**Hand-over note after the customer visit**

The customer is a facade service company that builds and repairs its own rigs. It washes glass curtain walls up to 150 m high with people on ropes, and wants them off the wall. It needs a rope-hung facade window cleaning robot, 40 a year, assembled and serviced in its own workshop.

**The facades**
- Panes are 1,500 mm wide with flush mullions. One pane width must be washed in four drops.
- Transoms stand up to 50 mm proud and are up to 100 mm high. The robot must pass them without help.
- Nothing may be fixed to the building.

**The roof hoist, which they already have**
- A 10 mm rope with a thimble eye for a 10 mm pin. It falls 310 mm off the glass.
- Washing speed is up to 8 m/min.
- A 12 mm supply cable: 230 V on 4 mm² cores, 16 A breaker, a stop loop, a data pair and a 10 kN strength member.

**What they ask for**
- 1,500 W drawn in normal work.
- 5 kg of water on board, with no hose from the roof. One fill should last a 150 m drop.
- No wider than 700 mm, to go through roof doors with hands on it.
- At most 50 kg with water, for two people to lift.
- Work in wind up to 10 m/s. Outdoor and wet, IP54.
- If the rope or its fitting fails, the supply cable must hold the robot.
- A stop button on the robot, and the roof's stop, must each cut every drive.
- It is set down between drops, still on its rope, without damage to its cleaning parts.
- Worn cleaning parts are changed on site with hand tools.

**Cost**

They aim at 12,000 euros per robot for parts and bought units. Processes and suppliers are open.

The designer's answer:

Four drops over 1,500 mm mean at least 375 mm of brushed glass per drop. I take a 414 mm brush: 4 × 414 = 1,656 mm, which leaves 52 mm for each of three overlaps. My mass budget is 30 kg dry plus 5 kg of water. A first tally of pieces runs nearer 34 kg dry, so I work with 39 kg wet and size the hanger for the 50 kg limit.

**Staying on the glass across a transom**

At 10 m/s the wind pressure is 60 Pa. On a face of 0.61 × 0.71 m with a drag factor of 1.2, it pulls with 31 N. Thrust rotors can bring a hanging robot to the wall. Three metres below the hoist, moving 39 kg sideways by 0.1 m takes 383 × 0.1 / 3 = 13 N. But frame and housing shade half of the rotors' stream, so two rotors press with only about 25 N net. That is less than the wind.

A single suction head would hold well, but it must leave the glass at every transom, and then only the rotors remain. So I use two heads, one above the other, that step over in turn. Each seals 516 × 211 mm at 2 kPa, which gives 218 N.

The heads' middles are 384 mm apart. Between their clamp screws that leaves 147 mm of free glass, enough for a 100 mm transom while both heads hold. The lifting head draws back 80 mm, and the holding head pushes the robot out by 25. While the lower head is up, the frame can tip 4° toward the glass about the upper head. The lower edge then clears the glass by 105 − 497 × sin 4° − 3 for the lip = 67 mm. Without the push-out it would be 42, and a 50 mm transom would catch.

The rotors sit side by side with 280 mm propellers and 10 mm between their tips, 613 mm over the cages. Propellers of 330 mm would make it about 712, too wide for the door limit. Each propeller needs about 0.4 N m for 25 N of gross thrust. The motor gives 0.45 on its own bearings, and sits on a mount milled from 20 mm plate on the glass side of a 50 × 20 cross bar.

**Balancing round a rope 310 mm off the glass**

The rope's line is given, so the masses go round it: heads in front, power supply and housing behind, rotors at the back. My estimate puts the centre of mass at 313 mm. The hanger bolts to a row of holes at 15 mm pitch for trimming.

Water goes into two flat tanks beside the chassis, from 300 to 350 mm. Emptying them moves the centre by 5 × 12 / 34, about 2 mm. One tank behind the rotors, at 600 mm, would move it by about 40.

I would like to leave the 24 V supply on the roof. But 58 A through 1.5 ohm of cable loses 87 V, so a potted 4.7 kg unit rides along. At 230 V the same cable carries 7 A and drops only 10 V. The unit gives 83 A, against 78 with every drive at its peak.

The chassis is two folded 3 mm side plates in 5052. They take both lifts, the supply tray, the tank brackets and the pump box. Behind them stand posts and cross tubes of 25 mm square 6063, then a ladder of flat bar with the rotors and their welded stainless cages. Milled side plates would also work, but the cost aim decides for laser-cut and folded sheet and for sawn tube drilled in jigs. Each bolt through a tube has a sleeve, so tightening it does not crush the walls.

**Lifts and heads**

Each lift is a Tr12 × 3 screw that moves a carriage with two hollow 12 mm rods, which slide in bushes. A plain belt lift would need a brake or motor current to hold its place against rotors and wind. This screw's lead angle is 5.2°, below a friction angle of about 8.5°, so it needs no brake at rest. Grease and the rotors' shaking can still let it creep: to be tested, with motor current to hold it if it does.

At full reach a 45 N head gives about 30 N of friction in the bushes at 0.2. With 60 N of lip drag, an estimate, that becomes about 83, and the rotors add 25. The motor's 0.25 N m gives 2π × 0.25 / 0.003 × 0.35 = 183 N, and I rate the lift at 150. With the same drag the rods see 21 N m at the front bush at full reach. That is 10.5 N m on 159 mm³ each, or 66 MPa, a third of the 205 MPa or so at which 316 yields. The lift plates are milled from 9.5 mm 6061 with bearing and bush seats in one set-up, and dowelled to the side plates so that the rods do not bind.

A head is a folded 1.9 mm tray on four wheels, about 55 N each. The wheels set the depth of brush and lips. The head hangs on two rollers, so it can float 10 mm, swivel 3° and nod 4°. Stainless forks end the nod against the guide rods.

The brush uses the same belt, pulleys and slotted motor plate as the lift, which saves part numbers. Its motor's 0.6 N m, about 0.57 after the belt, gives 20 N at the bristle tips; what dirty glass needs is to be tested. The lower lip leans 13.5 mm inward and forms a gutter. A pick-up, a small pump and a filter return the water to the tanks.

**What 40 a year allows**

Covers with odd shapes are printed in PA12 and painted; an injection mould would never pay back. Three families justify a simple tool. The tanks are rotomoulded, one shape for both sides. The housing covers are vacuum-formed in ASA over one tool for both halves. The rubber lips are cut from two extruded profiles. Motors, pumps, blowers, valves, sensors, bearings and rigging are bought.

**Lines, stops and the second rope**

The load goes from the rope through shackle, M12 eye bolt, post and load cell to a beam and two straps. A wedge clamp takes the supply cable's pull. A 5 mm wire lanyard ties that clamp to one strap, past the eye, post, load cell and beam.

The contactor's coil lies in the stop loop, with a button on top of the radio box. The cable to each head has a free loop for the full 105 mm of travel and ends in a distributor with a plug for each unit. A coiled return hose and a looped feed hose follow each head.

**Assembly and service**

Lifts are built on the bench, then go between the side plates with the supply. Hanger, tanks, pump box, rear frame, housing and ladder follow, and the heads go in last from the front. The housing covers slide out up and down from under a bridge, so the ladder stays on. Each brush is two half shells with three screws each, removed through the head's open face. Each blade has its own screwed strip.

**Check against the brief**

- Four drops: met, 1,656 mm of brush for 1,500 mm of pane.
- Transoms: the 147 mm gap meets the height. Clearance is 67 mm by geometry and about 59 with the give of rods and tray, by estimate. Neither counts the holding head's float: a push of 22 N takes its full 10 mm and leaves 49, too little for 50. The lifts need at least 10 mm more travel, or the push during a step must stay below the 7 N at which the float gives way. A swivel of 3° would take 258 × sin 3° = 13.5 more at one corner, and a 50 mm transom would catch, so the rotors must keep the robot square: to be tested. Laser sensors at top and bottom start each step.
- Width: met, 613 mm of the 700 allowed. Mass: met on the tally, about 39 kg wet against 50.
- Rope line: met, the eye stands on a 10 mm pin at 310 mm with the hanger in its middle holes; each trimming step moves it by 15. Nothing is fixed to the building: met.
- Wind: one head's 218 N covers the 31 N pull. A gust toward the wall while the lower head is lifted is missed. With the rotors eased I estimate 10 N m on the upper head, the gust adds 31 × 0.192 = 6, and the head holds about 14. Steps must wait for calmer air until tests set a limit. To meet 10 m/s the heads need stronger blowers: 2 kPa × 16 / 14 = 2.3 kPa would at best balance the gust, so their size with a margin has to be worked out from the measured drag of the lips, which tips the robot too on the way down and may grow with the suction, and with it the load on the wheels and the share of the tight 1,500 W.
- Power: 58 A × 24 V = 1,392 W. At the robot's inlet the 1,500 W holds only if the supply is 93 % efficient: to be tested. If it is less, the rotors' 46 A must come down. The long cable loses about 70 W more.
- Water: 5 kg carried, met, as each of the two tanks holds over 3 l. Both heads spray 1.6 l/min, 30 l in a 150 m drop at 8 m/min, so five sixths must come back: to be tested.
- IP54: to be tested. The housing's gasket has a 3 mm drain gap, which may need a baffle, and the radio box still needs a gasket.
- Second line: clamp and cable hold 10 kN against 490 N of weight. The jerk of a fall is to be tested, once its peak is worked out from the cable's slack and stretch, also for the one strap and the two M6 screws that then carry it.
- Stops: met, either one drops the contactor and with it all drives on the robot, and the hoist brakes when the loop's current fails.
- Setting down: met with both heads lifted. It rests on the lower handles and on a skid with rubber feet under the centre of mass, which keeps the lower head's edge about 45 mm off the floor.
- Site service: met, with hex keys, and a spanner for the nozzles.
- Cost: not costed; prices for all pieces have to be summed against the 12,000 euros before release. Folded sheet, sawn tube, printed covers and the shared belt drive serve it.

One trade-off cannot stay. The cages keep out ropes, not fingers. So the rotors run only while the load cell shows the robot hanging free, and they stop before landing. But hands also guide the hanging robot over the roof's edge, so the rotors need a mesh on all open sides, also above and below between the posts, where the blades sweep outside the cages, with openings and distance to the blades to ISO 13857; the thrust it costs has to be measured.

**Open points**

The model that follows has none of these yet:
- Fingers at the rotors: holds up the release, whatever the wind.
- Transom clearance with the float pressed in, by more lift travel or a limit on the push: holds up the release, whatever the wind.
- Gasket of the radio box: holds up the release for IP54.
- Gusts during a step: holds up the release for 10 m/s.

design.py (build123d, millimetres) builds the pieces and their assembly, and ends with product, the parts list, where each made piece names the folder of its shop programs. Its other words: bodies: what moves as one, the first standing still; joins: how the copies of a body hold; joints: a tree, each at 0 in the pose drawn; stops: copies that meet at the end of a range; couples: gears, screws, belts and cables; springs: their two ends; cables: drawn only; order: each copy with the way it comes from, and how far; show: about six seconds of the product at work; stands: false if it is held, hung or bolted down; mounted: what a wall, door or bench holds; bends: pressed aside as the other moves; part_of: the larger machine; carries: the load of its use; yearly: how many are made in a year; spec: the ratings, loads, sizes and flows of such a product; drives: what moves each axis; tools: tool points with their payload. Part 1 of 5:

FILE: design.py
"""Rope-hung facade cleaning robot: two thrust rotors, two lifting cleaning heads, water on board.

Sizes stand in the robot's own frame: x along the wall, u up from the robot's middle, d out from the glass."""
import math

from build123d import *


# ---- stock
LIGHT, THIN, SHEET, PLATE, SLAB = 1.21, 1.9, 3.04, 4.76, 9.53
THIN_R, SHEET_R, PLATE_R = 2, 3.1, 7.2  # inside radii of bends
WALL = 2  # printed and formed covers
LEAD_IN = 0.4
PITCH = {3: 0.5, 4: 0.7, 5: 0.8, 6: 1, 8: 1.25, 12: 1.75}
CLEAR = {3: 3.4, 3.5: 3.9, 4: 4.5, 4.2: 4.6, 5: 5.5, 6: 6.6, 8: 9, 12: 13}
PILOT = {3.5: 2.8, 4.2: 3.3}  # for tapping screws
CLINCH_HOLE, SMALL_CLINCH_HOLE, GROMMET_HOLE, SWITCH_THREAD = 6.4, 4.2, 12, 8
FOOT, BUFFER = (16, 8), (10, 5)  # rubber; across, high
PANEL_THREAD, PANEL_HOLE, PLUG_L, PLUG_KNEE, SOCKET_TAIL = 16, 16.2, 56.5, 27.5, 9  # M12 connectors, glands and the vent; lengths from the socket's seat
HEAVY_LINES, HEAVY_THREAD, HEAVY_HOLE, COUPLING, COUPLING_SPAN = ("Head", "Pump box"), 18, 18.2, 16, (7, 13)  # M16 connectors, IEC 61076-2-106, for the pumps' currents
HOSE, BARB_BORE = 8, 4  # polyurethane tube 8 x 6
FOAM_T, FOAM_SET = 3, 2  # free and squeezed
SLEEVE_DIA, SLEEVE_BORE, SLEEVE_HOLE = 10, 5.3, 10.2  # a sleeve takes each bolt's pull through a tube, on to its far wall

# ---- ladder
RAIL_X, RAIL_W, RAIL_T, RAIL_L, RAIL_D = 123, 45, 6, 610, 647  # RAIL_D: its back
RUNG_U, RUNG_DIA, RUNG_L, RUNG_FLAT = 220, 12, 256, 1
TUBE, TUBE_WALL = 25, 2
POST_X, POST_L, POST_D = 116, 600, 495
POST_FRONT, POST_BACK = POST_D + TUBE / 2, POST_D - TUBE / 2
CROSS_U, CROSS_BACK = 175, POST_BACK - TUBE
HANDLE_W, HANDLE_T, HANDLE_R, HANDLE_TOP, HANDLE_END = 25, 4, 35, 354, 233
HANDLE_HOLES = (245, 270)
BAR_L, BAR_H, BAR_T, BAR_D = 336, 50, 20, 614  # the cross bar; BAR_D: its back
BAR_BOLT_U, PORT_X, PORT_DIA, LEAD_PORT = 14, 25, 25, 17

# ---- cages: they keep ropes and cables from the blades, not fingers
WIRE, RIB_PITCH, RIBS, RIB_X, RIB_R, RIB_LAP = 2.5, 50, 9, 305, 14, 14
BOW_WIRE, BOW_EDGE = 3, 0.3
CROSSING = (WIRE + BOW_WIRE) / 2  # between the axes of wires that are welded across each other
STRIP_W, STRIP_L, STRIP_X, STRIP_RELIEF = 18, 638, 138, 11
STRIP_SLOT, STRIP_SLOTS = 10, [(25, 38), (75, 38), (125, 38), (220, 30), (296, 32)]  # width; u, length
RIB_FRONT, RIB_REAR = RAIL_D - SHEET - WIRE / 2, POST_FRONT + SHEET + WIRE / 2
OUTER_BOW, MIDDLE_BOW, INNER_BOW = (290, 315, 115), (232, 285, 70), (180, 257, 24)  # x, half height, radius
TIE_ANGLES = (25, 55, 85)

# ---- rotors
ROTOR_X, ROTOR_DIA, ROTOR_LEAD, ROTOR_HUB = 145, 280, 114, 9
MOUNT_X, MOUNT_H, MOUNT_T = (108, 166), 46, 20
OUTRUNNER_DIA, OUTRUNNER_SEAT = 42.5, 52
OUTRUNNER_HOLES = [(12.5, 0), (-12.5, 0), (0, 12.5), (0, -12.5)]  # M3 on a 25 circle
PHASE_DIA, PHASES, PHASE_HOLE, PHASE_D = 3.6, (-4, 0, 4), 16, 627  # three 2.5 mm2 silicone cores, side by side
BAR_PLUG_L, DUCT_X, DUCT_HEAD, DUCT_BORE, DUCT_WALL, DUCT_PLAY = 10, 41, 16, (13, 5), 1.5, 0.3  # a duct shuts them in, from the port to the bar's plug

# ---- control housing
HOUSING_W, HOUSING_TOP, HOUSING_FOOT, HOUSING_R = 180, 213, -280, 30
PILLAR_L, HOUSING_DRAFT, HOUSING_EDGE, GASKET_T, GASKET_SET, GASKET_W = 40, 4, 6, 6, 4, 8
BRIDGE_T, COVER_END, CHEEK_X, BRIDGE_SCREWS = 5, 13, 76, [(-80.3, 0), (80.3, 0)]  # both covers slide out of a bridge behind the cross bar
TONGUE_T, TONGUE_PLAY, TAPE_T, TAPE_SET, WEEP = 4, 0.2, 4, 2.6, 3  # a tongue backs each cover against its foam tape; a gap in the gasket drains the foot
COVER_D = BAR_D - BRIDGE_T
HOUSING_FLOOR = COVER_D - WALL - PILLAR_L
HOUSING_D, COVER_H = HOUSING_FLOOR - SHEET, COVER_D - HOUSING_FLOOR - GASKET_SET
PILLARS = [(-22, -42), (22, -42), (-50, -100), (50, -100), (0, -259), (38, -248), (-62, 68), (62, 68), (-55, 193), (55, 193)]
VENT_AT, VENT_HOLE = (-54, -220), 16.5
SPACER_X, SPACER_DIA, SPACER_L = 45, 14, HOUSING_D - POST_BACK
SOCKETS = {"roof": (-45, 148), "top sensor": (-15, 148), "upper bus": (15, 148), "pump box": (45, 148), "bottom sensor": (-58, -215), "lower bus": (62, -215)}
GLANDS = [(-28, -215), (2, -215)]  # the supply's minus and plus
CONTROLLER, CONTROLLER_U, CONTROLLER_LIFT, BOARD_T = (140, 110), 75, 8, 1.6
CONTROLLER_HOLES = [(x, u) for x in (-65, 65) for u in (-50, 50)]
CONTROLLER_PASSES, PILLAR_PASS = [(x, u - CONTROLLER_U) for x, u in PILLARS if abs(u - CONTROLLER_U) < CONTROLLER[1] / 2], 9.2
CONTROLLER_PLUGS = {name: (x, 41) for name, (x, u) in SOCKETS.items() if u > 0} | {
    name: (x, -41) for name, x in {"left rotor": -56, "bottom sensor": -44, "contactor": -29, "radio": -11, "supply": 11, "lower bus": 36, "right rotor": 56}.items()}
ESC_X, ESC_U, ESC_HOLES = 58, -52, [(0, -28), (0, 28)]
FUSE_U, FUSE_HOLES = -85, [(-22, 0), (22, 0)]
CONTACTOR, CONTACTOR_AT, CONTACTOR_HOLES = (64, 50, 36), (10, -142), [(-24, 0), (24, 0)]

# ---- radio box and sensor pods
RADIO, RADIO_R, RADIO_U, RADIO_D, RADIO_FLOOR = (190, 100, 30), 14, 45, 711, 3
RADIO_ARM_U, RADIO_ARM_W, RADIO_ARM_END, RADIO_LEG_W = 28, 84, 740, 116
RADIO_FEET, RADIO_PORT = [(-30, -12), (30, -12)], (25, 35)
RADIO_SCREWS = [(x, y) for x in (-78, 78) for y in (-39, 39)]
RADIO_LEG_HOLES = [(x, u) for x in (-49, 49) for u in (-13, 13)]
MODEM_X, MODEM_HOLES = -52, [(-77, 12), (-27, 12)]
STOP_THREAD, STOP_DEEP = 16, 20  # the stop button stands free on top of the radio box, away from the blades
SHELF_W, SHELF_D, SHELF_LIP = 132, 565, 16
POD_W, POD_R, POD_SECTION = 126, 8, [(535, 0), (535, 18), (501, 46), (484, 46), (484, 0)]  # d, height; it stays inside the handles
POD_SCREWS, POD_LEAD, POD_LEAD_HOLE = [(-55, 520), (55, 520)], (-8, 504), 22
SENSOR, SENSOR_AT, SENSOR_HOLES, SEAT_SCREWS = (36, 18, 22), (30, 17, 513), (-12, 12), (513, 522)  # x, height, d
SENSOR_SLANT = 38  # from square to the glass: the beam meets a transom 415 before the head does

# ---- chassis
SIDE_X, SIDE_U, SIDE_FRONT, SIDE_FLANGE, SIDE_BOLT_X = 76, 245, 198, 106, 94
SIDE_OUT = SIDE_X + SHEET
SIDE_WINDOWS = [(0, 232, 32, 290), (0, 355, 88, 250), (0, 425, 28, 180), *[(s * u, *size) for s in (-1, 1) for u, *size in ((178, 296, 56, 66), (165, 387, 46, 46))]]  # u, d, width, height
SUPPLY, SUPPLY_D, SUPPLY_L, SUPPLY_FLANGE, SUPPLY_BOLT = (134, 280, 84), 436, 250, 28, (419, 110)
SUPPLY_HOLES = [(x, u) for x in (-45, 45) for u in (-100, 100)]
SUPPLY_WINDOW, MAINS_X, SUPPLY_OUT, SUPPLY_GLAND = (90, 160), -30, SUPPLY_D - 20, 10
EARTH_U, EARTH_D, LUG_T, LUG_L = 205, 385, 1.7, 15.75  # the frame's earth stud
ROPE_D, ROPE_DIA, TRIM_PITCH, TRIM_U = 310, 10, 15, 232
STRAP_W, STRAP_FOOT, BEAM_U, BEAM_H = 50, 219, 348, 30
BEAM_WINDOW, BEAM_WINDOW_X = 24, 42
BEAM_TOP = BEAM_U + BEAM_H
LANYARD_U, LANYARD_EYE, LANYARD_L, BOND_U = 395, 9, 45, 310  # the back-up's bolt and the hanger's earth stud, in the straps
CELL_L, HANGER_DIA, HANGER_L, HANGER_STUD = 55, 25, 77, 18
HANGER_NECK, HANGER_RELIEF, TOMMY_HOLE = 9.4, 4, 6.5
ARM_U, ARM_W, ARM_X, ARM_KNEES, ARM_TOP = BEAM_TOP + CELL_L + HANGER_L, 34, 54, (26, 50), 92
ARM_T, ARM_R = SHEET, SHEET_R  # it only guides the supply cable: in a fall it bends, and the lanyard takes the load past the load cell
EYE_U, CLAMP_U = ARM_U + ARM_T, ARM_TOP - 14
SHACKLE_U, SHACKLE_R, SHACKLE_L = EYE_U + 37, 16, 56
INLET_X, INLET_HOLES = -48, (-18, 18)
ROPE_U, ROPE_RUN, MAINS_DIA = 1200, 100, 12  # where the roof hoist's share of both lines begins

# ---- tanks and pump box
TANK_X, TANK_H, TANK_T, TANK_D, TANK_R = (84, 260), 544, 50, 300, 120
TANK_NOTCH, TANK_TIP, TANK_EDGE, TANK_WALL = (126, 212), 13, 8, 3
TANK_STUDS, TANK_TUNNEL, STUD_HEAD, STUD_HEAD_T = [(116, -110), (116, 110)], 16, 32, 3
TANK_PORTS, TANK_PORT, FITTING_GRIP = [(165, -242), (165, 242)], 24, 0.4
ANGLE, ANGLE_T, ANGLE_L, ANGLE_BOLT = 50, 3, 260, (268, 80)
PUMP_BOX_L, PUMP_BOX_END = 504, 3
PUMP_BOX = [(100, 67), (162, 67), (188, 54)]  # half its section: d, u; low enough for a lifted head to nod beside it
PUMP_BOX_BACK, PUMP_BOX_FACE = PUMP_BOX[0][0], PUMP_BOX[2][0]
PUMP_BOX_BOLT_U, PUMP_BOX_SCREWS = 34, [(x, u) for x in (-244, 244) for u in (-36, 36)]
PUMP_BOX_PORTS = [(-160, -25), (160, -25), (-205, 22), (205, 22), (0, 38), (-180, 0)]
PUMP_HOLES, VALVE_X, VALVE_U, VALVE_HOLES = [(x, u) for x in (-40, 40) for u in (-16, 16)], 135, 22, (-10, 10)
JUNCTION_AT, JUNCTION_HOLES = (-55, 38), [(-15, 0), (15, 0)]
FINDER_X, FINDER_U, FINDER_HOLES, FINDER_EYE = 210, -30, (-15, 15), 16

# ---- belt drive, shared by lifts and brushes
BELT_PITCH, BELT_TEETH, BELT_W, PULLEY_TEETH = 3, 80, 9, 24
BELT_C = (BELT_TEETH - PULLEY_TEETH) * BELT_PITCH / 2
PULLEY_HUB, PULLEY_FLANGE, PULLEY_FACE = 7.5, 1.2, 10.3
PULLEY_GAP = 3  # from the face that carries the motor plate
BELT_PLANE = PULLEY_GAP + PULLEY_HUB + PULLEY_FLANGE + PULLEY_FACE / 2
JOURNAL, BEARING_SEAT, BEARING_W, BEARING_LIP = 8, 21.98, 7, 18  # 608 bearing, 22 N7
FLAT, FLAT_L = 3.6, 5  # seats for the pulleys' set screws
GEAR_DIA, GEAR_PILOT, GEAR_SHAFT, LIFT_MOTOR_L, BRUSH_MOTOR_L = 36, 22, 22, 98, 90
GEAR_HOLES = [(14 * math.cos(math.radians(a)), 14 * math.sin(math.radians(a))) for a in (45, 135, 225, 315)]  # M3 on a 28 circle
# Each motor hangs on a slotted plate. It slides 4 in to take the belt and 2 out to tension it; both clamp screws stand beside the belt.
GEAR_SEAT, GEAR_PASS, MOTOR_PLATE = 22.2, 42, (62, 17, 38)  # the plate's length, its width at the slots and round the motor
TENSION_C, TENSION_TRAVEL, TENSION_X = BELT_C - 1, 6, 25.5  # the middle of the travel from the driven shaft; the clamp screws' offset
TENSION_SCREWS = [(s * TENSION_X, TENSION_C - BELT_C) for s in (-1, 1)]  # from the motor's axis

# ---- lifts
HEAD_U, STROKE, REACH, LEAD, SCREW_DIA = 192, 80, 25, 3, 12  # back from the glass, and on toward it when the robot hangs askew
ROD_X, ROD_DIA, ROD_BORE, ROD_L, ROD_HOLE, BUSH_OD = 58, 12, 6, 303, 12.03, 14
LIFT_H, LIFT_BOLT_U, FRONT_D, OVERRUN = 50, 15, 212, 6  # FRONT_D: the front plate's inner face
DOWEL_DIA, DOWEL_L, DOWEL_IN, DOWEL_HOLE = 4, 10, 7, 4.03  # they line up both plates of a lift
CARRIAGE, NUT_DIA, NUT_SCREW_X, SINK, SINK_ACCESS = (146, 36, 12), 20, 14, 9, 11
CARRIAGE_D = FRONT_D + OVERRUN + REACH
CARRIAGE_MID = CARRIAGE_D + CARRIAGE[2] / 2
REAR_D = CARRIAGE_D + CARRIAGE[2] + STROKE + OVERRUN  # the rear plate's inner face
REAR_OUT, LIFT_PLATES = REAR_D + SLAB, (FRONT_D - SLAB / 2, REAR_D + SLAB / 2)
BUFFERS, REAR_SWITCH, KEEPER_X = [(-35, 9), (35, 9)], (34, -10), 14.3
SWITCH_L, SWITCH_GAP = 22, 2.2  # set by its thread; the switches sense the carriage and never touch it
FRONT_SWITCH_D = CARRIAGE_D - REACH + 1  # it looks from the side, and trips as the carriage's leading edge crosses its axis
REAR_REACH, FRONT_REACH = SLAB + OVERRUN - SWITCH_GAP, SIDE_OUT - CARRIAGE[0] / 2 - SWITCH_GAP
BOX_W, BOX_U, BOX_R, BOX_FRONT, BOX_BACK, BOX_BEVEL = 110, (28, 152), 8, 238, 379, 40
BOX_SCREWS = [(x, u) for x in (-47, 47) for u in (36, 144)]
BOX_PAD, BOX_GASKET_W = 7.5, 4  # the pads seat on the plate and set the gaskets' squeeze
BOX_WINDOWS, BOX_WINDOW = [(-35, 61), (35, 61), (-35, 108), (35, 108), (0, 125)], 28  # all lie inside the gaskets
BOX_PORTS, BUS_PORT, HOOD = [(-36, 90), (36, 90)], (-32, 58), (92, 22)
BOX_VENT, BREATHER, BOX_RIM = (41, 107), 6.4, 1  # the rear plate stands that far proud of its covers
DRIVER, DRIVER_U, DRIVER_D = (100, 76), 130, REAR_D - 38.2
DRIVER_PLUGS = {"bus": (32, 0), "head": (34, -25), "lift": (-28, -29), "rear limit": (39, 24), "front limit": (-36, 24)}
HOLDER_SCREWS, HOLDER_L = [(-22, 141), (22, 141)], 72
# The robot is set down on both lower handles and on a skid that sheathes the lower lift's box, under the centre of mass.
SKID_D, SKID_SCREWS, SKID_FEET = (282, 354), (85, 131), [(x, d) for x in (-44, 44) for d in (291, 345)]
SKID_X, SKID_U = BOX_W / 2 + BOX_RIM, BOX_U[1] + BOX_RIM  # its inner faces
MID = HEAD_U + SKID_U + SHEET + FOOT[1]  # the robot's middle above its lowest point

# ---- heads
TRAY, TRAY_D, TRAY_EDGE = (516, 225), 62, 16
TRAY_IN = TRAY_D - THIN
SKIRT_T, SKIRT_BITE, LIP_PRESS = 2.5, 0.4, 2  # the lips reach past the wheels, and the glass bends them back
GUTTER_LEAN, GUTTER_PRESS, GUTTER_ROOT = 13.5, 3, 4  # EPDM of 70 Shore A; suction lifts a lip that leans in, so it is thicker and reaches further
CLAMP_STRIP, CLAMP_SCREWS = (2, 12), ((-240, -144, -48, 48, 144, 240), (-96, 0, 96))  # each blade comes off with its own strip; along x, along u
CLAMP_D = TRAY_EDGE + CLAMP_STRIP[1] / 2
SEALANT, SEAM = 9, 0.4  # the fillet in each corner of a tray, and the gap that it shuts
YOKE, YOKE_D, YOKE_ARM = (140, 25.4, 12.7), 74, 23
ROLLER_D, YOKE_BACK = YOKE_D + YOKE[2] / 2, YOKE_D + YOKE[2]
FLOAT, SWIVEL, NOD = 10, 3, 4  # a head hangs on two rollers: it floats, swivels, and nods toward the glass when the robot pitches
ROD_TIP = TRAY_D + FLOAT  # the rods' tips end the float on the tray
ROLLER_DIA, ROLLER_W, ROLLER_GAP = 16, 5, 3  # 625 bearing
TRACK_X, TRACK_W, TRACK_SLOT, TRACK_END, TRACK_SCREW_U = YOKE[0] / 2 + 0.5, 40, ROLLER_DIA + 0.1, ROLLER_D + 4.5, 14
TRACK_TOP = TRACK_END + TRACK_SLOT / 2 + 6
# A fork on each track meets the guide rod from the side, so the float cannot give way under it; from there on the head's suction holds the robot's pitch.
FORK_X, FORK_GAP = ROD_X - 8, 2 * (TRACK_TOP + SHEET - ROLLER_D) * math.tan(math.radians(NOD)) + ROD_DIA / math.cos(math.radians(NOD))
CENTRING_X = 34  # the float's force seats a lifted head on two buffers, square to its yoke
SWIVEL_W, SWIVEL_U, SWIVEL_D, SWIVEL_WALL = 88, (-58, 42), 106, 3
SWIVEL_SCREWS, SWIVEL_DOTS = [(-33, -46), (33, -46), (-29, 21), (29, 21)], [(0, 12), (0, -10)]
# Two springs push against each other, 22 N and 15 N: their couple bears the head's overhang, and their difference, 7 to 22 N, is the float's force.
SPRING_OD, SPRING_POCKET, POCKET_DEEP, FLOAT_U, BALANCE_U = 17, 18.5, 11, -42, 26
FLOAT_SPRING, BALANCE_SPRING = (1.2, 4.5, 42), (1, 4, 55)  # wire, working coils, free length
SEAT_T, SEAT_PIN, SEAT_PILOT, SEAT_H = 2, 6, 13, 5
FLOAT_SPAN, BALANCE_SPAN = (TRAY_D + SEAT_T, YOKE_D + POCKET_DEEP), (YOKE_BACK - POCKET_DEEP, SWIVEL_D - SWIVEL_WALL)
BRUSH_DIA, BRUSH_L, BRUSH_D, SHAFT_DIA = 56, 414, 26, 10
BRUSH_SCREWS, BRUSH_SEAT = (-190, -10, 170), 9  # of one half shell
BLOCK_X, BLOCK_T, BLOCK_FOOT, BLOCK_SCREWS = 210, 15.88, 10, (8, 58)
BLOCK_OUT = BLOCK_X + BLOCK_T
BLOCK_POCKETS, BLOCK_FLOOR = {38: (36, 33), 16: (66, 29)}, 2.5  # diameter: u to both sides, d
BELT_WAY = Vector(-0.6, 0.8)  # u, d, from the brush to its motor
BRUSH_MOTOR, MOTOR_ARM = (BELT_WAY.X * BELT_C, BRUSH_D + BELT_WAY.Y * BELT_C), (-75, -24, 117.5)  # u, d; u, u, d
WHEELS, WHEEL_DIA, WHEEL_W = {"top": 80, "bottom": -80}, 40, 14  # u at both ends of a head: four wheels bear its suction and the robot's pitch
BLOCK_SIDE = [(WHEELS["top"] + 9, BLOCK_FOOT), (WHEELS["top"] + 9, 28), (68, TRAY_IN)]  # u, d
CLIPS, CLIP_EYE, CLIP_BAND, HEAD_CABLE = {"top": (-54, 83), "side": (-91, -84)}, 10.5, 1.2, 7  # they hold the head cable
CLIP_SCREWS = [(CLIPS["top"][0], CLIPS["top"][1] + CLIP_EYE), (CLIPS["side"][0] + CLIP_EYE, CLIPS["side"][1])]
DISTRIBUTOR, DISTRIBUTOR_AT, DISTRIBUTOR_GLAND, DISTRIBUTOR_HOLES = (70, 26, 18), (4, CLIPS["top"][1]), 10, [(-16, 0), (16, 0)]
UNIT_PORTS, UNIT_THREAD, UNIT_KNEE, UNIT_PLUG_L = {"brush": -24, "pump": -8, "vacuum": 8, "blower": 24}, 8, 14, 18  # M8 plugs on the distributor
TRAY_WINDOW = (-248.5, -209, -77, -6)
SPRAY_U, SPRAY_D, SPRAY_L, SPRAY_DIA, SPRAY_WALL, SPRAY_CLIP_X = 45, 45, 350, 16, 4, 104
NOZZLES, FEED_X, NOZZLE_THREAD, NOZZLE_STUD, NOZZLE_H = (-156, -52, 52, 156), -140, 6, 4.5, 6  # the fans overlap on the glass
END_PLUG, END_PLUG_L, SPIGOT_D = 10, 8, TRAY_IN + 16  # M10 x 1
DRAIN_X, RETURN_U, RETURN_SCREW_X, PICKUP_GAP = 10, -97, 15, 1  # the mouth stands that far above the gutter's floor
MOTOR_COVER, BELT_GUARD = (-175, -101, -94, -8, 130), (-253, -204, -82, -1, 122)  # x, x, u, u, d
MOTOR_COVER_SCREWS = [(-166, -81), (-110, -81), (-110, -36)]
MOTOR_COVER_EARS, EAR_T = [(-234, 7), (-234, -90)], 4
MOTOR_COVER_RIBS, GUARD_BAND = (-168, -136), -216  # x
MOTOR_SLEEVE = (BELT_GUARD[1] - 6, MOTOR_COVER[0] + 6, BRUSH_MOTOR[0] - 23, BRUSH_MOTOR[0] + 23, BRUSH_MOTOR[1] + 23)
BLOWER_COVER, BLOWER_COVER_STEP = (85, 205, -85, 20, 100), 125
BLOWER_COVER_SCREWS = [(x, u) for x in (91, 199) for u in (-79, 14)]
UNIT_LEAD, UNIT_LEADS, UNIT_LEAD_HOLE = 3.6, (128, 73), 16  # sheathed, two or three cores; x, d in the top wall; the plugs pass when the grommet is out
BLOWER_AT, BLOWER_INLET, BLOWER_HOLES = (164, -30), 40, [(-30, 0), (30, 0)]
SEPARATOR, SEPARATOR_SEAT, VACUUM_AT = (121, 203, -72, -6, 34), 4, (131, -63)  # x, x, u, u, d
RETURN_PUMP_AT, RETURN_PUMP_HOLES = (107, -32), [(0, -18), (0, 18)]
FILTER_AT, FILTER_DIA, FILTER_HOLES = (231, 8), 50, [(9, -36), (9, 28)]

X, U, D = Vector(1, 0, 0), Vector(0, 1, 0), Vector(0, 0, 1)
UP, DOWN = (Align.CENTER, Align.CENTER, Align.MIN), (Align.CENTER, Align.CENTER, Align.MAX)
CUT, KEEP = Mode.SUBTRACT, Mode.INTERSECT


# ======================================================================== features
def at(x, y, z, way=D, across=None):
    """A place whose z points along way."""
    return Location(Plane((x, y, z), across or (U if abs(way.X) > 0.9 else X), way))


def moved(points, x, y):
    return [(a + x, b + y) for a, b in points]


def rod(d, z0, z1, mode=Mode.ADD):
    with Locations((0, 0, min(z0, z1))):
        Cylinder(d / 2, abs(z1 - z0), align=UP, mode=mode)


def brick(x0, x1, y0, y1, z0, z1, mode=Mode.ADD):
    with Locations(((x0 + x1) / 2, (y0 + y1) / 2, (z0 + z1) / 2)):
        Box(abs(x1 - x0), abs(y1 - y0), abs(z1 - z0), mode=mode)


def holes(points, d, z0=-80, z1=80):
    with Locations(*points):
        rod(d, z0, z1, CUT)


def tapped(places, d, depth):
    """Blind threads under faces that look along each place's z, with the tap drill's run-on."""
    holes(places, d, -depth, 0)
    holes(places, round(d - PITCH[d], 1), -depth - 3 * PITCH[d], 0)


def turned(*points):
    """A half section (radius, z) to revolve."""
    with BuildSketch() as half:
        Polygon(*points, align=None)
    return Plane.XZ * half.sketch


def folded(points, t, r):
    """The section of sheet t thick whose middle runs through points, with inside radius r."""
    points = [Vector(p) for p in points]
    lefts = [D.cross(b - a).normalized() for a, b in zip(points, points[1:])]
    corners = list(zip(points, lefts[:1] + lefts, lefts + lefts[-1:]))
    side = lambda s: [(p + (a + b) * (s * t / 2 / (1 + a.dot(b))), r + t * (s * a.cross(b).Z < 0)) for p, a, b in corners]
    with BuildSketch() as section:
        Polygon(*[p for p, _ in side(-1) + side(1)[::-1]], align=None)
        for p, radius in side(-1)[1:-1] + side(1)[1:-1]:
            fillet(section.vertices().sort_by_distance(p)[0], radius)
    return section.sketch


def bent(points, r, section):
    """Wire or flat bar along points in the xy plane."""
    with BuildPart() as bar:
        with BuildLine() as path:
            FilletPolyline(*points, radius=r)
        heading = (Vector(points[1]) - Vector(points[0])).normalized()
        sweep(Plane(Vector(points[0]), D, heading) * section, path.line)
    return bar.part


def box_tube(w, h, length):
    with BuildSketch() as section:
        RectangleRounded(w, h, 1)
        Rectangle(w - 2 * TUBE_WALL, h - 2 * TUBE_WALL, mode=CUT)
    return Plane.XY.offset(-length / 2) * section.sketch


def bolt_holes(places):
    """Through a tube that lies along z: a bolt's hole in one wall, its sleeve's in the wall that each place's z points at."""
    holes(places, CLEAR[5])
    holes(places, SLEEVE_HOLE, 0, TUBE)


def bosses(points, z0, z1, screw=3.5):
    """Bosses for tapping screws that enter at z0."""
    with Locations(*points):
        rod(2.6 * screw, z0, z1)
    holes(points, PILOT[screw], z0, z0 + math.copysign(min(abs(z1 - z0) - 1.5, 15), z1 - z0))


# ======================================================================== ladder, cages, rotors
def make_rail():
    with BuildPart() as rail:
        Box(RAIL_W, RAIL_L, RAIL_T, align=UP)
        holes([(POST_X - RAIL_X, s * u) for s in (-1, 1) for u in (*HANDLE_HOLES, RUNG_U, BAR_BOLT_U)], CLEAR[5])
        holes([(STRIP_X - RAIL_X, s * HANDLE_HOLES[0]) for s in (-1, 1)], CLEAR[5])
    return rail.part


def make_rung():
    with BuildPart() as rung:
        with Locations(at(0, 0, 0, X)):
            Cylinder(RUNG_DIA / 2, RUNG_L)
        for s in (-1, 1):  # flats that seat on the rails
            brick(s * (RAIL_X - RAIL_W / 2 - 1), s * RUNG_L, -RUNG_DIA, RUNG_DIA, RUNG_DIA / 2 - RUNG_FLAT, RUNG_DIA, CUT)
        holes([(-POST_X, 0), (POST_X, 0)], 5)
    return rung.part


def make_post():
    with BuildPart() as post:
        extrude(box_tube(TUBE, TUBE, POST_L), POST_L)
        bolt_holes([at(0, 0, s * u, -U) for s in (-1, 1) for u in (CROSS_U, *HANDLE_HOLES)])
    return post.part


def make_cross_tube():
    with BuildPart() as tube:
        extrude(box_tube(TUBE, TUBE, 2 * POST_X + TUBE), 2 * POST_X + TUBE)
        bolt_holes([at(0, 0, s * x, way) for s in (-1, 1) for x, way in ((SPACER_X, -U), (SIDE_BOLT_X, U), (POST_X, -U))])
    return tube.part


def make_cross_bar():
    with BuildPart() as bar:
        extrude(box_tube(BAR_H, BAR_T, BAR_L), BAR_L)
        bolt_holes([at(u, 0, s * POST_X, U) for s in (-1, 1) for u in (-BAR_BOLT_U, BAR_BOLT_U)])
        holes([at(0, 0, s * PORT_X, U) for s in (-1, 1)], PORT_DIA)
        holes([at(0, 0, 0, -U)], LEAD_PORT, 0, BAR_T)  # the radio's lead
        holes([at(u, 0, x, U) for x, u in RADIO_LEG_HOLES], PILOT[4.2], 0, BAR_T)
    return bar.part


def make_phase_duct():
    """x along the cross bar, z from the glass. Its head fills the bar's bore and buries the radio bracket's screws."""
    (wide, high), half, end = DUCT_BORE, BAR_H / 2 - TUBE_WALL - DUCT_PLAY, BAR_L / 2 - BAR_PLUG_L - DUCT_PLAY
    mouth = Plane((DUCT_X, 0, PHASE_D), U, X)
    with BuildPart() as duct:
        brick(DUCT_X, DUCT_X + DUCT_HEAD, -half, half, BAR_D + TUBE_WALL + DUCT_PLAY, BAR_D + BAR_T - TUBE_WALL)
        chamfer(duct.faces().sort_by(Axis.X)[0].edges(), 0.8)
        with BuildSketch(mouth):
            SlotOverall(wide + 2 * DUCT_WALL, high + 2 * DUCT_WALL)
        extrude(amount=end - DUCT_X)
        with BuildSketch(mouth):
            SlotOverall(wide, high)
        extrude(amount=end - DUCT_X, mode=CUT)
        fillet(duct.faces().sort_by(Axis.X)[0].inner_wires()[0].edges(), 1.2)
        holes([(x, u, PHASE_D) for x, u in RADIO_LEG_HOLES], PILOT[4.2])
    return duct.part


HANDLE_PATH = [(POST_BACK - HANDLE_T / 2, HANDLE_END), (POST_BACK - HANDLE_T / 2, HANDLE_TOP), (RAIL_D - HANDLE_T / 2, HANDLE_TOP), (RAIL_D - HANDLE_T / 2, HANDLE_END)]


def make_handle():
    with BuildPart() as handle:
        extrude(folded(HANDLE_PATH, HANDLE_T, HANDLE_R - HANDLE_T / 2), HANDLE_W / 2, both=True)
        holes([at(d, u, 0, X) for d, _ in HANDLE_PATH[1:3] for u in HANDLE_HOLES], CLEAR[5], -HANDLE_T, HANDLE_T)
    return handle.part


RIB_PATH = [(STRIP_X + STRIP_W / 2 - RIB_LAP, RIB_FRONT), (RIB_X, RIB_FRONT), (RIB_X, RIB_REAR), (POST_X + STRIP_W / 2 - RIB_LAP, RIB_REAR)]
TIE_L = round(RIB_FRONT - RIB_REAR + 4 * CROSSING)


def bow_path(bow, strip_x):
    x, u, _ = bow
    return [(strip_x + STRIP_W / 2, -u), (x, -u), (x, u), (strip_x + STRIP_W / 2, u)]


def make_cage_rib():
    return bent(RIB_PATH, RIB_R, disc(WIRE))


def make_bow(bow, strip_x):
    with BuildSketch() as section:
        RectangleRounded(BOW_WIRE, BOW_WIRE, BOW_EDGE)
    return bent(bow_path(bow, strip_x), bow[2], section.sketch)


def make_cage_tie():
    with BuildPart() as tie:
        Cylinder(WIRE / 2, TIE_L)
    return tie.part


def make_cage_strip():
    with BuildPart() as strip:
        with BuildSketch():
            RectangleRounded(STRIP_W, STRIP_L, 2)
        extrude(amount=SHEET)
        holes([(0, s * u) for s in (-1, 1) for u in HANDLE_HOLES], CLEAR[5])
        with BuildSketch():
            for u, length in STRIP_SLOTS:
                with Locations((0, -u), (0, u)):
                    SlotOverall(length, STRIP_SLOT, rotation=90)
        extrude(amount=SHEET, mode=CUT)
        holes([(0, -CROSS_U), (0, CROSS_U)], STRIP_RELIEF)  # room for the frame bolts' heads
    return strip.part


def make_motor_mount():
    with BuildPart() as mount:
        with BuildSketch():
            with Locations((sum(MOUNT_X) / 2 - ROTOR_X, 0)):
                RectangleRounded(MOUNT_X[1] - MOUNT_X[0], MOUNT_H, 6)
        extrude(amount=MOUNT_T)
        holes([(POST_X - ROTOR_X, s * BAR_BOLT_U) for s in (-1, 1)], 5)
        holes(OUTRUNNER_HOLES, CLEAR[3])
        holes(OUTRUNNER_HOLES, 6.5, 8, MOUNT_T)
        holes([(0, 0)], 9)  # clears the motor's shaft end
    return mount.part


def make_outrunner_stator():
    with BuildPart() as stator:
        rod(OUTRUNNER_DIA, 0, 9)
        rod(12, 0, 36)  # bearing tube
        rod(35, 11, 34)  # stack and windings
        with PolarLocations(15, 12):
            brick(-3, 3, -0.5, 0.5, 11, 34, CUT)
        holes(OUTRUNNER_HOLES, 3, 0, 6)
        holes([(0, 0)], 5.06)
    return stator.part


def make_outrunner_bell():
    r = OUTRUNNER_DIA / 2
    with BuildPart() as bell:
        revolve(turned((0, 1), (2.5, 1), (2.5, 36.1), (17.8, 36.1), (17.8, 9.5), (r, 9.5), (r, 38), (9, 45), (8, 50), (10, OUTRUNNER_SEAT),
                       (3, OUTRUNNER_SEAT), (3, OUTRUNNER_SEAT + 20), (0, OUTRUNNER_SEAT + 20)), Axis.Z)
    return bell.part


def make_propeller(hand):
    stations = [(6, 13, 6), (25, 20, 4), (50, 27, 3), (90, 24, 2), (125, 15, 1.4), (ROTOR_DIA / 2, 5, 0.9)]  # radius, chord, thickness
    with BuildPart() as propeller:
        rod(22, 0, ROTOR_HUB)
        for s in (1, -1):
            for r, chord, thick in stations:
                with BuildSketch(Plane((s * r, 0, ROTOR_HUB / 2), s * U, s * X)):
                    Ellipse(chord / 2, thick / 2, rotation=hand * min(math.degrees(math.atan(ROTOR_LEAD / (2 * math.pi * r))), r))
            loft(ruled=True)
        holes([(0, 0)], 6.05)
    return propeller.part


# ======================================================================== control housing, radio box, sensor pods
def housing_outline(inset):
    r = HOUSING_W / 2 - inset
    with BuildSketch() as outline:
        with BuildLine():
            knee = HOUSING_FOOT + HOUSING_W / 2
            FilletPolyline((-r, knee), (-r, HOUSING_TOP - inset), (r, HOUSING_TOP - inset), (r, knee), radius=HOUSING_R - inset)
            ThreePointArc((r, knee), (0, knee - r), (-r, knee))
        make_face()
    return outline.sketch


def housing_form(inset, foot=0):
    """The cover's outside (inset 0) or inside, drafted up from foot."""
    slope = math.tan(math.radians(HOUSING_DRAFT))
    with BuildPart() as form:
        loft([Plane.XY.offset(z) * housing_outline(inset + z * slope) for z in (foot, COVER_H - inset)], ruled=True)
        fillet(form.edges().group_by(Axis.Z)[-1], HOUSING_EDGE - inset)
    return form.part


def make_housing_cover(s):
    """The upper (s = 1) or the lower half."""
    with BuildPart() as cover:
        add(housing_form(0))
        add(housing_form(WALL, -1), mode=CUT)
        holes(PILLARS, CLEAR[4])
        holes([VENT_AT], VENT_HOLE)
        brick(-HOUSING_W, HOUSING_W, s * COVER_END, s * RAIL_L, -1, COVER_H + 1, KEEP)
    return cover.part


def cover_section(inset):
    """Across the covers, that far inside their skin."""
    foot, top = HOUSING_W / 2 - inset, COVER_H - inset
    shoulder = foot - top * math.tan(math.radians(HOUSING_DRAFT))
    with BuildSketch() as section:
        Polygon((-foot, 0), (foot, 0), (shoulder, top), (-shoulder, top), align=None)
        fillet(section.vertices().group_by(Axis.Y)[-1], HOUSING_EDGE - inset)
    return Plane.XZ * section.sketch


def make_housing_bridge():
    cheek, roof = BAR_H / 2 - 5, COVER_H + BRIDGE_T
    with BuildPart() as bridge:
        extrude(cover_section(WALL + TONGUE_PLAY), BAR_H / 2 + 2, both=True)  # the tongue backs the covers' roofs and side walls
        chamfer([e for k in (0, -1) for e in bridge.faces().sort_by(Axis.Y)[k].edges() if e.center().Z > 1], 1.2)
        extrude(cover_section(-BRIDGE_T), COVER_END - 0.5, both=True)
        brick(-CHEEK_X, CHEEK_X, -BAR_H, BAR_H, 0, COVER_H - WALL - TONGUE_PLAY - TONGUE_T, CUT)
        with BuildPart():  # the hood laps over both covers
            extrude(cover_section(-BRIDGE_T), BAR_H / 2, both=True)
            extrude(cover_section(-TAPE_SET), BAR_H / 2, both=True, mode=CUT)
        for s in (-1, 1):  # feet, inside the gasket
            brick(s * CHEEK_X, s * (HOUSING_W / 2 - GASKET_W + 2.6), -cheek, cheek, -GASKET_SET, 0)
        holes(BRIDGE_SCREWS, PILOT[3.5], -GASKET_SET, 8)
        for ports, d in (([(0, 0)], GROMMET_HOLE), ([(-PORT_X, 0), (PORT_X, 0)], PHASE_HOLE)):
            holes(ports, d)
            holes(ports, d + 2.5, 0, roof - WALL)
    return bridge.part


def make_foam_tape():
    with BuildPart() as tape:
        extrude(cover_section(-TAPE_SET), (BAR_H / 2 - COVER_END) / 2, both=True)
        extrude(cover_section(TAPE_T - TAPE_SET - TONGUE_PLAY), BAR_H, both=True, mode=CUT)
    return tape.part


def make_housing_plate():
    with BuildPart() as plate:
        extrude(housing_outline(-3), SHEET, D)
        holes(PILLARS + moved(CONTACTOR_HOLES, *CONTACTOR_AT), CLEAR[4])
        holes(moved(CONTROLLER_HOLES, 0, CONTROLLER_U), 3)
        holes([*SOCKETS.values(), *GLANDS], PANEL_HOLE)
        holes([SOCKETS["pump box"]], HEAVY_HOLE)
        holes(BRIDGE_SCREWS, CLEAR[3.5])
        holes([(x, u) for x in (-SPACER_X, SPACER_X) for u in (-CROSS_U, CROSS_U)], CLEAR[5])
        holes(moved(ESC_HOLES, -ESC_X, ESC_U) + moved(ESC_HOLES, ESC_X, ESC_U) + moved(FUSE_HOLES, 0, FUSE_U), CLEAR[3])
    return plate.part


def make_housing_gasket():
    with BuildPart() as gasket:
        extrude(housing_outline(-3), GASKET_T, D)  # the covers' rims squeeze it by a third
        extrude(housing_outline(GASKET_W - 3), GASKET_T, D, mode=CUT)
        brick(-WEEP / 2, WEEP / 2, HOUSING_FOOT - GASKET_W, HOUSING_FOOT + GASKET_W, 0, GASKET_T, CUT)
    return gasket.part


def make_housing_spacer():
    with BuildPart() as spacer:
        rod(SPACER_DIA, 0, SPACER_L)
        chamfer(spacer.edges().filter_by(GeomType.CIRCLE), 0.5)
        tapped([at(0, 0, 0, -D), at(0, 0, SPACER_L)], 5, 13)
    return spacer.part


def make_controller_board():
    with BuildPart() as board:
        Box(*CONTROLLER, BOARD_T, align=UP)
        holes(CONTROLLER_HOLES, 3.2)
        holes(CONTROLLER_PASSES, PILLAR_PASS)
    return board.part


def make_driver_board():
    with BuildPart() as board:
        Box(*DRIVER, BOARD_T, align=UP)
    return board.part


def make_radio_bracket():
    """x along the wall, y up, z out from the cross bar's face."""
    reach = RADIO_ARM_END - BAR_D - BAR_T
    with BuildPart() as bracket:
        extrude(Plane.YZ * folded([(-BAR_H / 2, PLATE / 2), (RADIO_ARM_U + PLATE / 2, PLATE / 2), (RADIO_ARM_U + PLATE / 2, reach)], PLATE, PLATE_R), RADIO_ARM_W / 2, both=True)
        with BuildSketch():
            with Locations((0, -BAR_H / 2)):
                RectangleRounded(RADIO_LEG_W, BAR_H - 5, 3, align=(Align.CENTER, Align.MIN))
        extrude(amount=PLATE)
        holes([(-PORT_X, 0), (PORT_X, 0)], PORT_DIA, 0, PLATE)
        holes(RADIO_LEG_HOLES, CLEAR[4.2], 0, PLATE)
        with BuildSketch(Plane.XZ.offset(-RADIO_ARM_U)):
            with Locations((0, 34)):
                RectangleRounded(62, 26, 8)
            with Locations((0, 76)):
                RectangleRounded(40, 36, 6)
        extrude(amount=-PLATE, mode=CUT)
        holes([at(x, RADIO_ARM_U, RADIO_D - y - BAR_D - BAR_T, U) for x, y in RADIO_FEET], CLEAR[3.5], 0, PLATE)
    return bracket.part


def make_radio_base():
    foot = RADIO_ARM_U + PLATE - RADIO_U
    with BuildPart() as base:
        with BuildSketch():
            RectangleRounded(RADIO[0] - 2 * WALL - 0.6, RADIO[1] - 2 * WALL - 0.6, RADIO_R - WALL)
        extrude(amount=RADIO_FLOOR)
        with Locations(*RADIO_FEET):
            brick(-7, 7, -14, 14, foot, 0)
        holes(RADIO_FEET, PILOT[3.5], foot, foot + 11)
        holes(RADIO_SCREWS, CLEAR[3.5])
        holes(MODEM_HOLES, CLEAR[3])
        holes([RADIO_PORT], GROMMET_HOLE)
        holes([RADIO_PORT], GROMMET_HOLE + 6, WALL, RADIO_FLOOR)
    return base.part


def make_radio_cover():
    with BuildPart() as cover:
        with BuildSketch():
            RectangleRounded(*RADIO[:2], RADIO_R)
        extrude(amount=RADIO[2])
        fillet(cover.edges().group_by(Axis.Z)[-1], 5)
        offset(amount=-WALL, openings=cover.faces().sort_by(Axis.Z)[0])
        bosses(RADIO_SCREWS, RADIO_FLOOR, RADIO[2] - 1)
        for s in (-1, 1):  # ribs take a blow on the stop button down to the base
            brick(-10, 14, s * 16, s * 19, RADIO_FLOOR, RADIO[2] - 1)
        holes([(0, 0)], PANEL_HOLE)
    return cover.part


def make_sensor_shelf():
    """x along the wall, y out from the posts' ends, z from the glass."""
    with BuildPart() as shelf:
        extrude(Plane.YZ * folded([(SHEET / 2, POST_BACK + 0.5), (SHEET / 2, SHELF_D - SHEET / 2), (SHEET - SHELF_LIP, SHELF_D - SHEET / 2)], SHEET, SHEET_R), SHELF_W / 2, both=True)
        brick(-POST_X - TUBE / 2, POST_X + TUBE / 2, 0, SHEET, POST_BACK + 0.5, POST_FRONT - 0.5)
        holes([at(s * POST_X, 0, POST_D, U) for s in (-1, 1)], CLEAR[6])
        holes([at(x, 0, d, U) for x, d in POD_SCREWS + [(SENSOR_AT[0], d) for d in SEAT_SCREWS]], CLEAR[3.5])
        holes([at(POD_LEAD[0], 0, POD_LEAD[1], U)], POD_LEAD_HOLE)  # the sensor's plug passes
    return shelf.part


SENSOR_PLACE = at(*SENSOR_AT, -D.rotate(Axis.X, SENSOR_SLANT))


def make_sensor_seat():
    """In the pod's frame; its slanted face aims the sensor."""
    low, high = ((SENSOR_PLACE * Pos(0, s * SENSOR[1] / 2)).position for s in (1, -1))
    back = SEAT_SCREWS[1] + 5
    with BuildPart() as seat:
        with BuildSketch(Plane.YZ.offset(SENSOR_AT[0])):
            Polygon((0, low.Z), (low.Y, low.Z), (high.Y, high.Z), (15, back), (0, back), align=None)
        extrude(amount=SENSOR[0] / 2, both=True)
        holes([SENSOR_PLACE * Pos(x, 0) for x in SENSOR_HOLES], CLEAR[3])
        holes([SENSOR_PLACE * Pos(x, 0) for x in SENSOR_HOLES], 6.5, -40, -3)
        holes([at(SENSOR_AT[0], 0, d, U) for d in SEAT_SCREWS], PILOT[3.5], 0, 12)
    return seat.part

def make_sensor_pod():
    """x along the wall, y out from its shelf, z from the glass."""
    with BuildPart() as pod:
        with BuildSketch(Plane.YZ) as section:
            Polygon(*[(h, d) for d, h in POD_SECTION], align=None)
            fillet([section.vertices().sort_by_distance((h, d))[0] for d, h in POD_SECTION[1:3]], POD_R)
        extrude(amount=POD_W / 2, both=True)
        offset(amount=-WALL - 1, openings=pod.faces().sort_by(Axis.Y)[0], kind=Kind.INTERSECTION)
        fillet([e for k in (0, -1) for e in pod.faces().sort_by(Axis.X)[k].edges() if e.center().Y > 1], WALL + 1)
        for x, d in POD_SCREWS:
            brick(x - 6, x + 6, 0, 15, d - 5, d + 5)
        holes([at(x, 0, d, U) for x, d in POD_SCREWS], PILOT[3.5], 0, 13)
        with Locations(SENSOR_PLACE):
            brick(-15, 15, -7, 7, SENSOR[2], 3 * SENSOR[2], CUT)  # the sensor's window
        brick(-2.5, 2.5, 0, 15, POD_SECTION[0][0] - 5, POD_SECTION[0][0], CUT)  # drain slit
    return pod.part


# ======================================================================== chassis, hanger, tanks, pump box
def make_side_plate():
    rear, front, middle = CROSS_BACK - SHEET / 2, PUMP_BOX_FACE + SHEET / 2, SIDE_X + SHEET / 2
    tongue, flange, knee = PUMP_BOX_BOLT_U + 14, CROSS_U + 15, CROSS_BACK - 14
    with BuildPart() as plate:
        extrude(Plane.XZ * folded([(SIDE_FLANGE, front), (middle, front), (middle, rear), (SIDE_FLANGE, rear)], SHEET, SHEET_R), SIDE_U, both=True)
        with BuildSketch(Plane.YZ) as outline:
            half = [(tongue, PUMP_BOX_FACE - 1), (tongue, SIDE_FRONT), (SIDE_U - 15, SIDE_FRONT), (SIDE_U, SIDE_FRONT + 15), (SIDE_U, 375), (flange, knee), (flange, CROSS_BACK + 1)]
            Polygon(*half, *[(-u, d) for u, d in half[::-1]], align=None)
            fillet([v for v in outline.vertices() if SIDE_FRONT - 1 < v.Y < knee + 1], 3)
            for u, d, wide, high in SIDE_WINDOWS:
                with Locations((u, d)):
                    RectangleRounded(high, wide, 12, mode=CUT)
        extrude(amount=SIDE_FLANGE, mode=KEEP)
        for s in (-1, 1):
            web = lambda u, d: at(SIDE_X, s * u, d, X)
            holes([web(HEAD_U + u, d) for u in (-LIFT_BOLT_U, LIFT_BOLT_U) for d in LIFT_PLATES] + [web(*SUPPLY_BOLT[::-1])], CLEAR[5], 0, SHEET)
            holes([web(HEAD_U, d) for d in LIFT_PLATES], DOWEL_HOLE, 0, SHEET)
            holes([web(TRIM_U, ROPE_D + k * TRIM_PITCH) for k in range(-2, 3)], CLEAR[6], 0, SHEET)  # the hanger shifts until the robot hangs plumb
            holes([web(*ANGLE_BOLT[::-1])], CLINCH_HOLE, 0, SHEET)
            holes([web(HEAD_U, FRONT_SWITCH_D)], SWITCH_THREAD, 0, SHEET)
            holes([web(HEAD_U, CARRIAGE_MID)], SINK_ACCESS, 0, SHEET)  # for the screws that hold a head's rods
            holes([(SIDE_BOLT_X, s * CROSS_U, rear), (SIDE_BOLT_X, s * PUMP_BOX_BOLT_U, front)], CLINCH_HOLE, -SHEET, SHEET)
        holes([at(SIDE_X, -EARTH_U, EARTH_D, X)], CLEAR[5], 0, SHEET)
    return plate.part


def make_supply_tray():
    x = SIDE_X - THIN / 2
    with BuildPart() as tray:
        extrude(Plane.XZ * folded([(-x, THIN - SUPPLY_FLANGE), (-x, THIN / 2), (x, THIN / 2), (x, THIN - SUPPLY_FLANGE)], THIN, THIN_R), SUPPLY_L / 2, both=True)
        with BuildSketch():
            RectangleRounded(*SUPPLY_WINDOW, 12)
        extrude(amount=THIN, mode=CUT)
        holes(SUPPLY_HOLES, CLEAR[4])
        holes([at(0, s * SUPPLY_BOLT[1], SUPPLY_BOLT[0] - SUPPLY_D, X) for s in (-1, 1)], CLINCH_HOLE)
    return tray.part


def make_hanger_strap():
    with BuildPart() as strap:
        with BuildSketch():
            with Locations(((STRAP_FOOT + BEAM_TOP) / 2, 0)):
                RectangleRounded(BEAM_TOP - STRAP_FOOT, STRAP_W, 6)
            with Locations((BEAM_TOP, 0)):
                SlotCenterToCenter(2 * (LANYARD_U - BEAM_TOP), 30)
        extrude(amount=SHEET)
        holes([(u, s * TRIM_PITCH) for u in (TRIM_U, BEAM_U + BEAM_H / 2) for s in (-1, 1)], CLEAR[6])
        holes([(LANYARD_U, 0)], CLEAR[8])
        holes([(BOND_U, 0)], CLEAR[5])
    return strap.part


def make_hanger_beam():
    with BuildPart() as beam:
        Box(2 * SIDE_OUT, BEAM_H, STRAP_W)
        holes([at(0, 0, 0, U)], 12)
        holes([at(s * BEAM_WINDOW_X, 0, 0, U) for s in (-1, 1)], BEAM_WINDOW)
        tapped([at(s * SIDE_OUT, 0, d, s * X) for s in (-1, 1) for d in (-TRIM_PITCH, TRIM_PITCH)], 6, 15)
        tapped([at(INLET_X, BEAM_H / 2, d, U) for d in INLET_HOLES], 4, 9)
    return beam.part


def make_hanger_post():
    r, neck = HANGER_DIA / 2, HANGER_NECK / 2
    with BuildPart() as post:
        revolve(turned((0, -HANGER_STUD), (4.8, -HANGER_STUD), (6, 1.2 - HANGER_STUD), (6, -HANGER_RELIEF), (neck, -HANGER_RELIEF), (neck, 0), (r - 0.5, 0), (r, 0.5),
                       (r, HANGER_L - 0.5), (r - 0.5, HANGER_L), (0, HANGER_L)), Axis.Z)
        tapped([at(0, 0, HANGER_L)], 12, 22)
        holes([at(0, 0, HANGER_L / 3, X)], TOMMY_HOLE)
    return post.part


def make_cable_arm():
    with BuildPart() as arm:
        extrude(folded([(-17, ARM_T / 2), (ARM_KNEES[0], ARM_T / 2), (ARM_X + ARM_T / 2, ARM_KNEES[1]), (ARM_X + ARM_T / 2, ARM_TOP)], ARM_T, ARM_R), ARM_W / 2, both=True)
        holes([at(0, 0, 0, U)], CLEAR[12], 0, ARM_T)
        holes([at(ARM_X, CLAMP_U, 0, X)], CLEAR[8], 0, ARM_T)
    return arm.part


def tank_form(inset):
    """The tank's outside (inset 0) or inside."""
    inner, outer, top, (ear, neck) = TANK_X[0] + inset, TANK_X[1] - inset, TANK_H / 2 - inset, TANK_NOTCH
    half = [(inner, neck - inset), (ear + inset, neck - inset), (ear + inset, top), (outer, top)]
    with BuildPart() as form:
        with BuildSketch(Plane.XY.offset(inset)) as outline:
            Polygon(*[(x, -u) for x, u in half], *half[::-1], align=None)
            for (x, u), r in zip(half, (TANK_TIP - inset, 20 + inset, TANK_TIP - inset, TANK_R - inset)):
                fillet([v for v in outline.vertices() if math.dist((v.X, abs(v.Y)), (x, u)) < 0.01], r)
        extrude(amount=TANK_T - 2 * inset)
        fillet(form.edges().filter_by(Plane.XY), TANK_EDGE - inset)
        holes(TANK_STUDS, TANK_TUNNEL + 2 * inset)  # tunnels for the studs
        fillet([e for e in form.edges().filter_by(GeomType.CIRCLE) if e.is_closed], 6 - inset)
    return form.part


def make_tank():
    with BuildPart() as tank:
        add(tank_form(0))
        add(tank_form(TANK_WALL), mode=CUT)
        holes(TANK_PORTS, TANK_PORT, 0, TANK_T / 2)
    return tank.part


def make_tank_stud():
    r, head, top = TANK_TUNNEL / 2 - 1, STUD_HEAD / 2, TANK_T + STUD_HEAD_T  # the tank grows and shrinks round the shank
    with BuildPart() as stud:
        revolve(turned((0, 0), (r - 0.5, 0), (r, 0.5), (r, TANK_T), (head, TANK_T), (head, top - 0.5), (head - 0.5, top), (0, top)), Axis.Z)
        tapped([at(0, 0, 0, -D)], 6, 15)
    return stud.part


def make_tank_bracket():
    with BuildPart() as bracket:
        with BuildSketch():
            Polygon((0, 0), (ANGLE, 0), (ANGLE, ANGLE_T), (ANGLE_T, ANGLE_T), (ANGLE_T, ANGLE), (0, ANGLE), align=None)
        extrude(amount=ANGLE_L / 2, both=True)
        holes([at(x - SIDE_OUT, 0, u, U) for x, u in TANK_STUDS], CLEAR[6])
        holes([at(0, TANK_D - ANGLE_BOLT[0], s * ANGLE_BOLT[1], X) for s in (-1, 1)], CLEAR[5])
    return bracket.part


def pump_box_section(inset):
    """Corners (u, d) of the pump box, from its open side round and back."""
    (d0, u0), (d1, u1), (d2, u2) = PUMP_BOX
    slant = math.atan2(u1 - u2, d2 - d1)
    half = [(u0 - inset, d0), (u1 - inset, d1 - inset * math.tan(slant / 2)), (u2 - inset * math.tan(math.pi / 4 - slant / 2), d2 - inset)]
    return half + [(-u, d) for u, d in half[::-1]]


def make_pump_box_shell():
    with BuildPart() as shell:
        extrude(Plane.YZ * folded([(u, max(d, PUMP_BOX_BACK + THIN_R + 0.5)) for u, d in pump_box_section(THIN / 2)], THIN, THIN_R), PUMP_BOX_L / 2, both=True)
        face = (PUMP_BOX_FACE - THIN, PUMP_BOX_FACE)
        holes([(x, u) for x in (-SIDE_BOLT_X, SIDE_BOLT_X) for u in (-PUMP_BOX_BOLT_U, PUMP_BOX_BOLT_U)], CLEAR[5], *face)
        holes(PUMP_BOX_SCREWS, CLEAR[3.5], *face)
        holes(PUMP_BOX_PORTS, GROMMET_HOLE, *face)
        holes(PUMP_HOLES + [(s * VALVE_X + x, VALVE_U) for s in (-1, 1) for x in VALVE_HOLES], CLEAR[4], *face)
        holes(moved(JUNCTION_HOLES, *JUNCTION_AT), CLEAR[3], *face)
    return shell.part


def make_pump_box_lid():
    u = PUMP_BOX[0][1] + 0.3 + LIGHT / 2
    with BuildPart() as lid:
        extrude(Plane.YZ * folded([(-u, 14), (-u, -LIGHT / 2), (u, -LIGHT / 2), (u, 14)], LIGHT, THIN_R), PUMP_BOX_L / 2, both=True)
        holes(PUMP_BOX_SCREWS, CLEAR[3.5])
        holes([(s * FINDER_X, FINDER_U) for s in (-1, 1)], FINDER_EYE)
        holes([(s * FINDER_X + x, FINDER_U) for s in (-1, 1) for x in FINDER_HOLES], CLEAR[3])
    return lid.part


def make_pump_box_end():
    """x out from the shell's end, y up, z from the glass."""
    x = PUMP_BOX_SCREWS[-1][0] - PUMP_BOX_L / 2
    with BuildPart() as end:
        with BuildSketch(Plane.YZ):
            Polygon(*pump_box_section(0), align=None)
        extrude(amount=PUMP_BOX_END, dir=X)
        with BuildSketch(Plane.YZ) as rim:
            Polygon(*pump_box_section(THIN + 0.3), align=None)
            fillet(rim.vertices(), 3)
            offset(amount=-WALL, mode=CUT)
        extrude(amount=2 * x, dir=X)
        for _, u in PUMP_BOX_SCREWS[:2]:
            for d, way in ((PUMP_BOX_BACK, 1), (PUMP_BOX_FACE - THIN, -1)):
                brick(2 * x, 0, u - 5, u + 5, d, d + 16 * way)
                holes([(x, u)], PILOT[3.5], d, d + 14 * way)
    return end.part


# ======================================================================== lifts: x along the wall, y toward the motor, z from the glass
def lift_plate_features():
    """What both plates share; the bearing goes in from z = SLAB."""
    holes([(0, 0)], BEARING_LIP)
    holes([(0, 0)], BEARING_SEAT, SLAB - BEARING_W, SLAB)
    holes([(-ROD_X, 0), (ROD_X, 0)], BUSH_OD)
    tapped([at(s * SIDE_X, u, SLAB / 2, s * X) for s in (-1, 1) for u in (-LIFT_BOLT_U, LIFT_BOLT_U)], 5, 11)
    holes([at(s * SIDE_X, 0, SLAB / 2, s * X) for s in (-1, 1)], DOWEL_DIA, -DOWEL_IN, 0)


def lead_in(part, z, *sizes):
    """Chamfers the mouths of the seats of those diameters."""
    chamfer([e for e in part.edges().filter_by(GeomType.CIRCLE) if e.is_closed and abs(e.arc_center.Z - z) < 0.01 and round(2 * e.radius, 2) in sizes], LEAD_IN)


def make_lift_front_plate():
    with BuildPart() as plate:
        Box(2 * SIDE_X, LIFT_H, SLAB, align=UP)
        lift_plate_features()
        lead_in(plate, SLAB, BEARING_SEAT, BUSH_OD)
    return plate.part


def box_outline(inset, hood=False):
    with BuildSketch() as outline:
        with Locations((0, sum(BOX_U) / 2)):
            RectangleRounded(BOX_W - 2 * inset, BOX_U[1] - BOX_U[0] - 2 * inset, BOX_R - inset)
        if hood:
            with Locations((0, inset - HOOD[1])):
                RectangleRounded(HOOD[0] - 2 * inset, BELT_C, BOX_R - inset, align=(Align.CENTER, Align.MIN))
    return outline.sketch
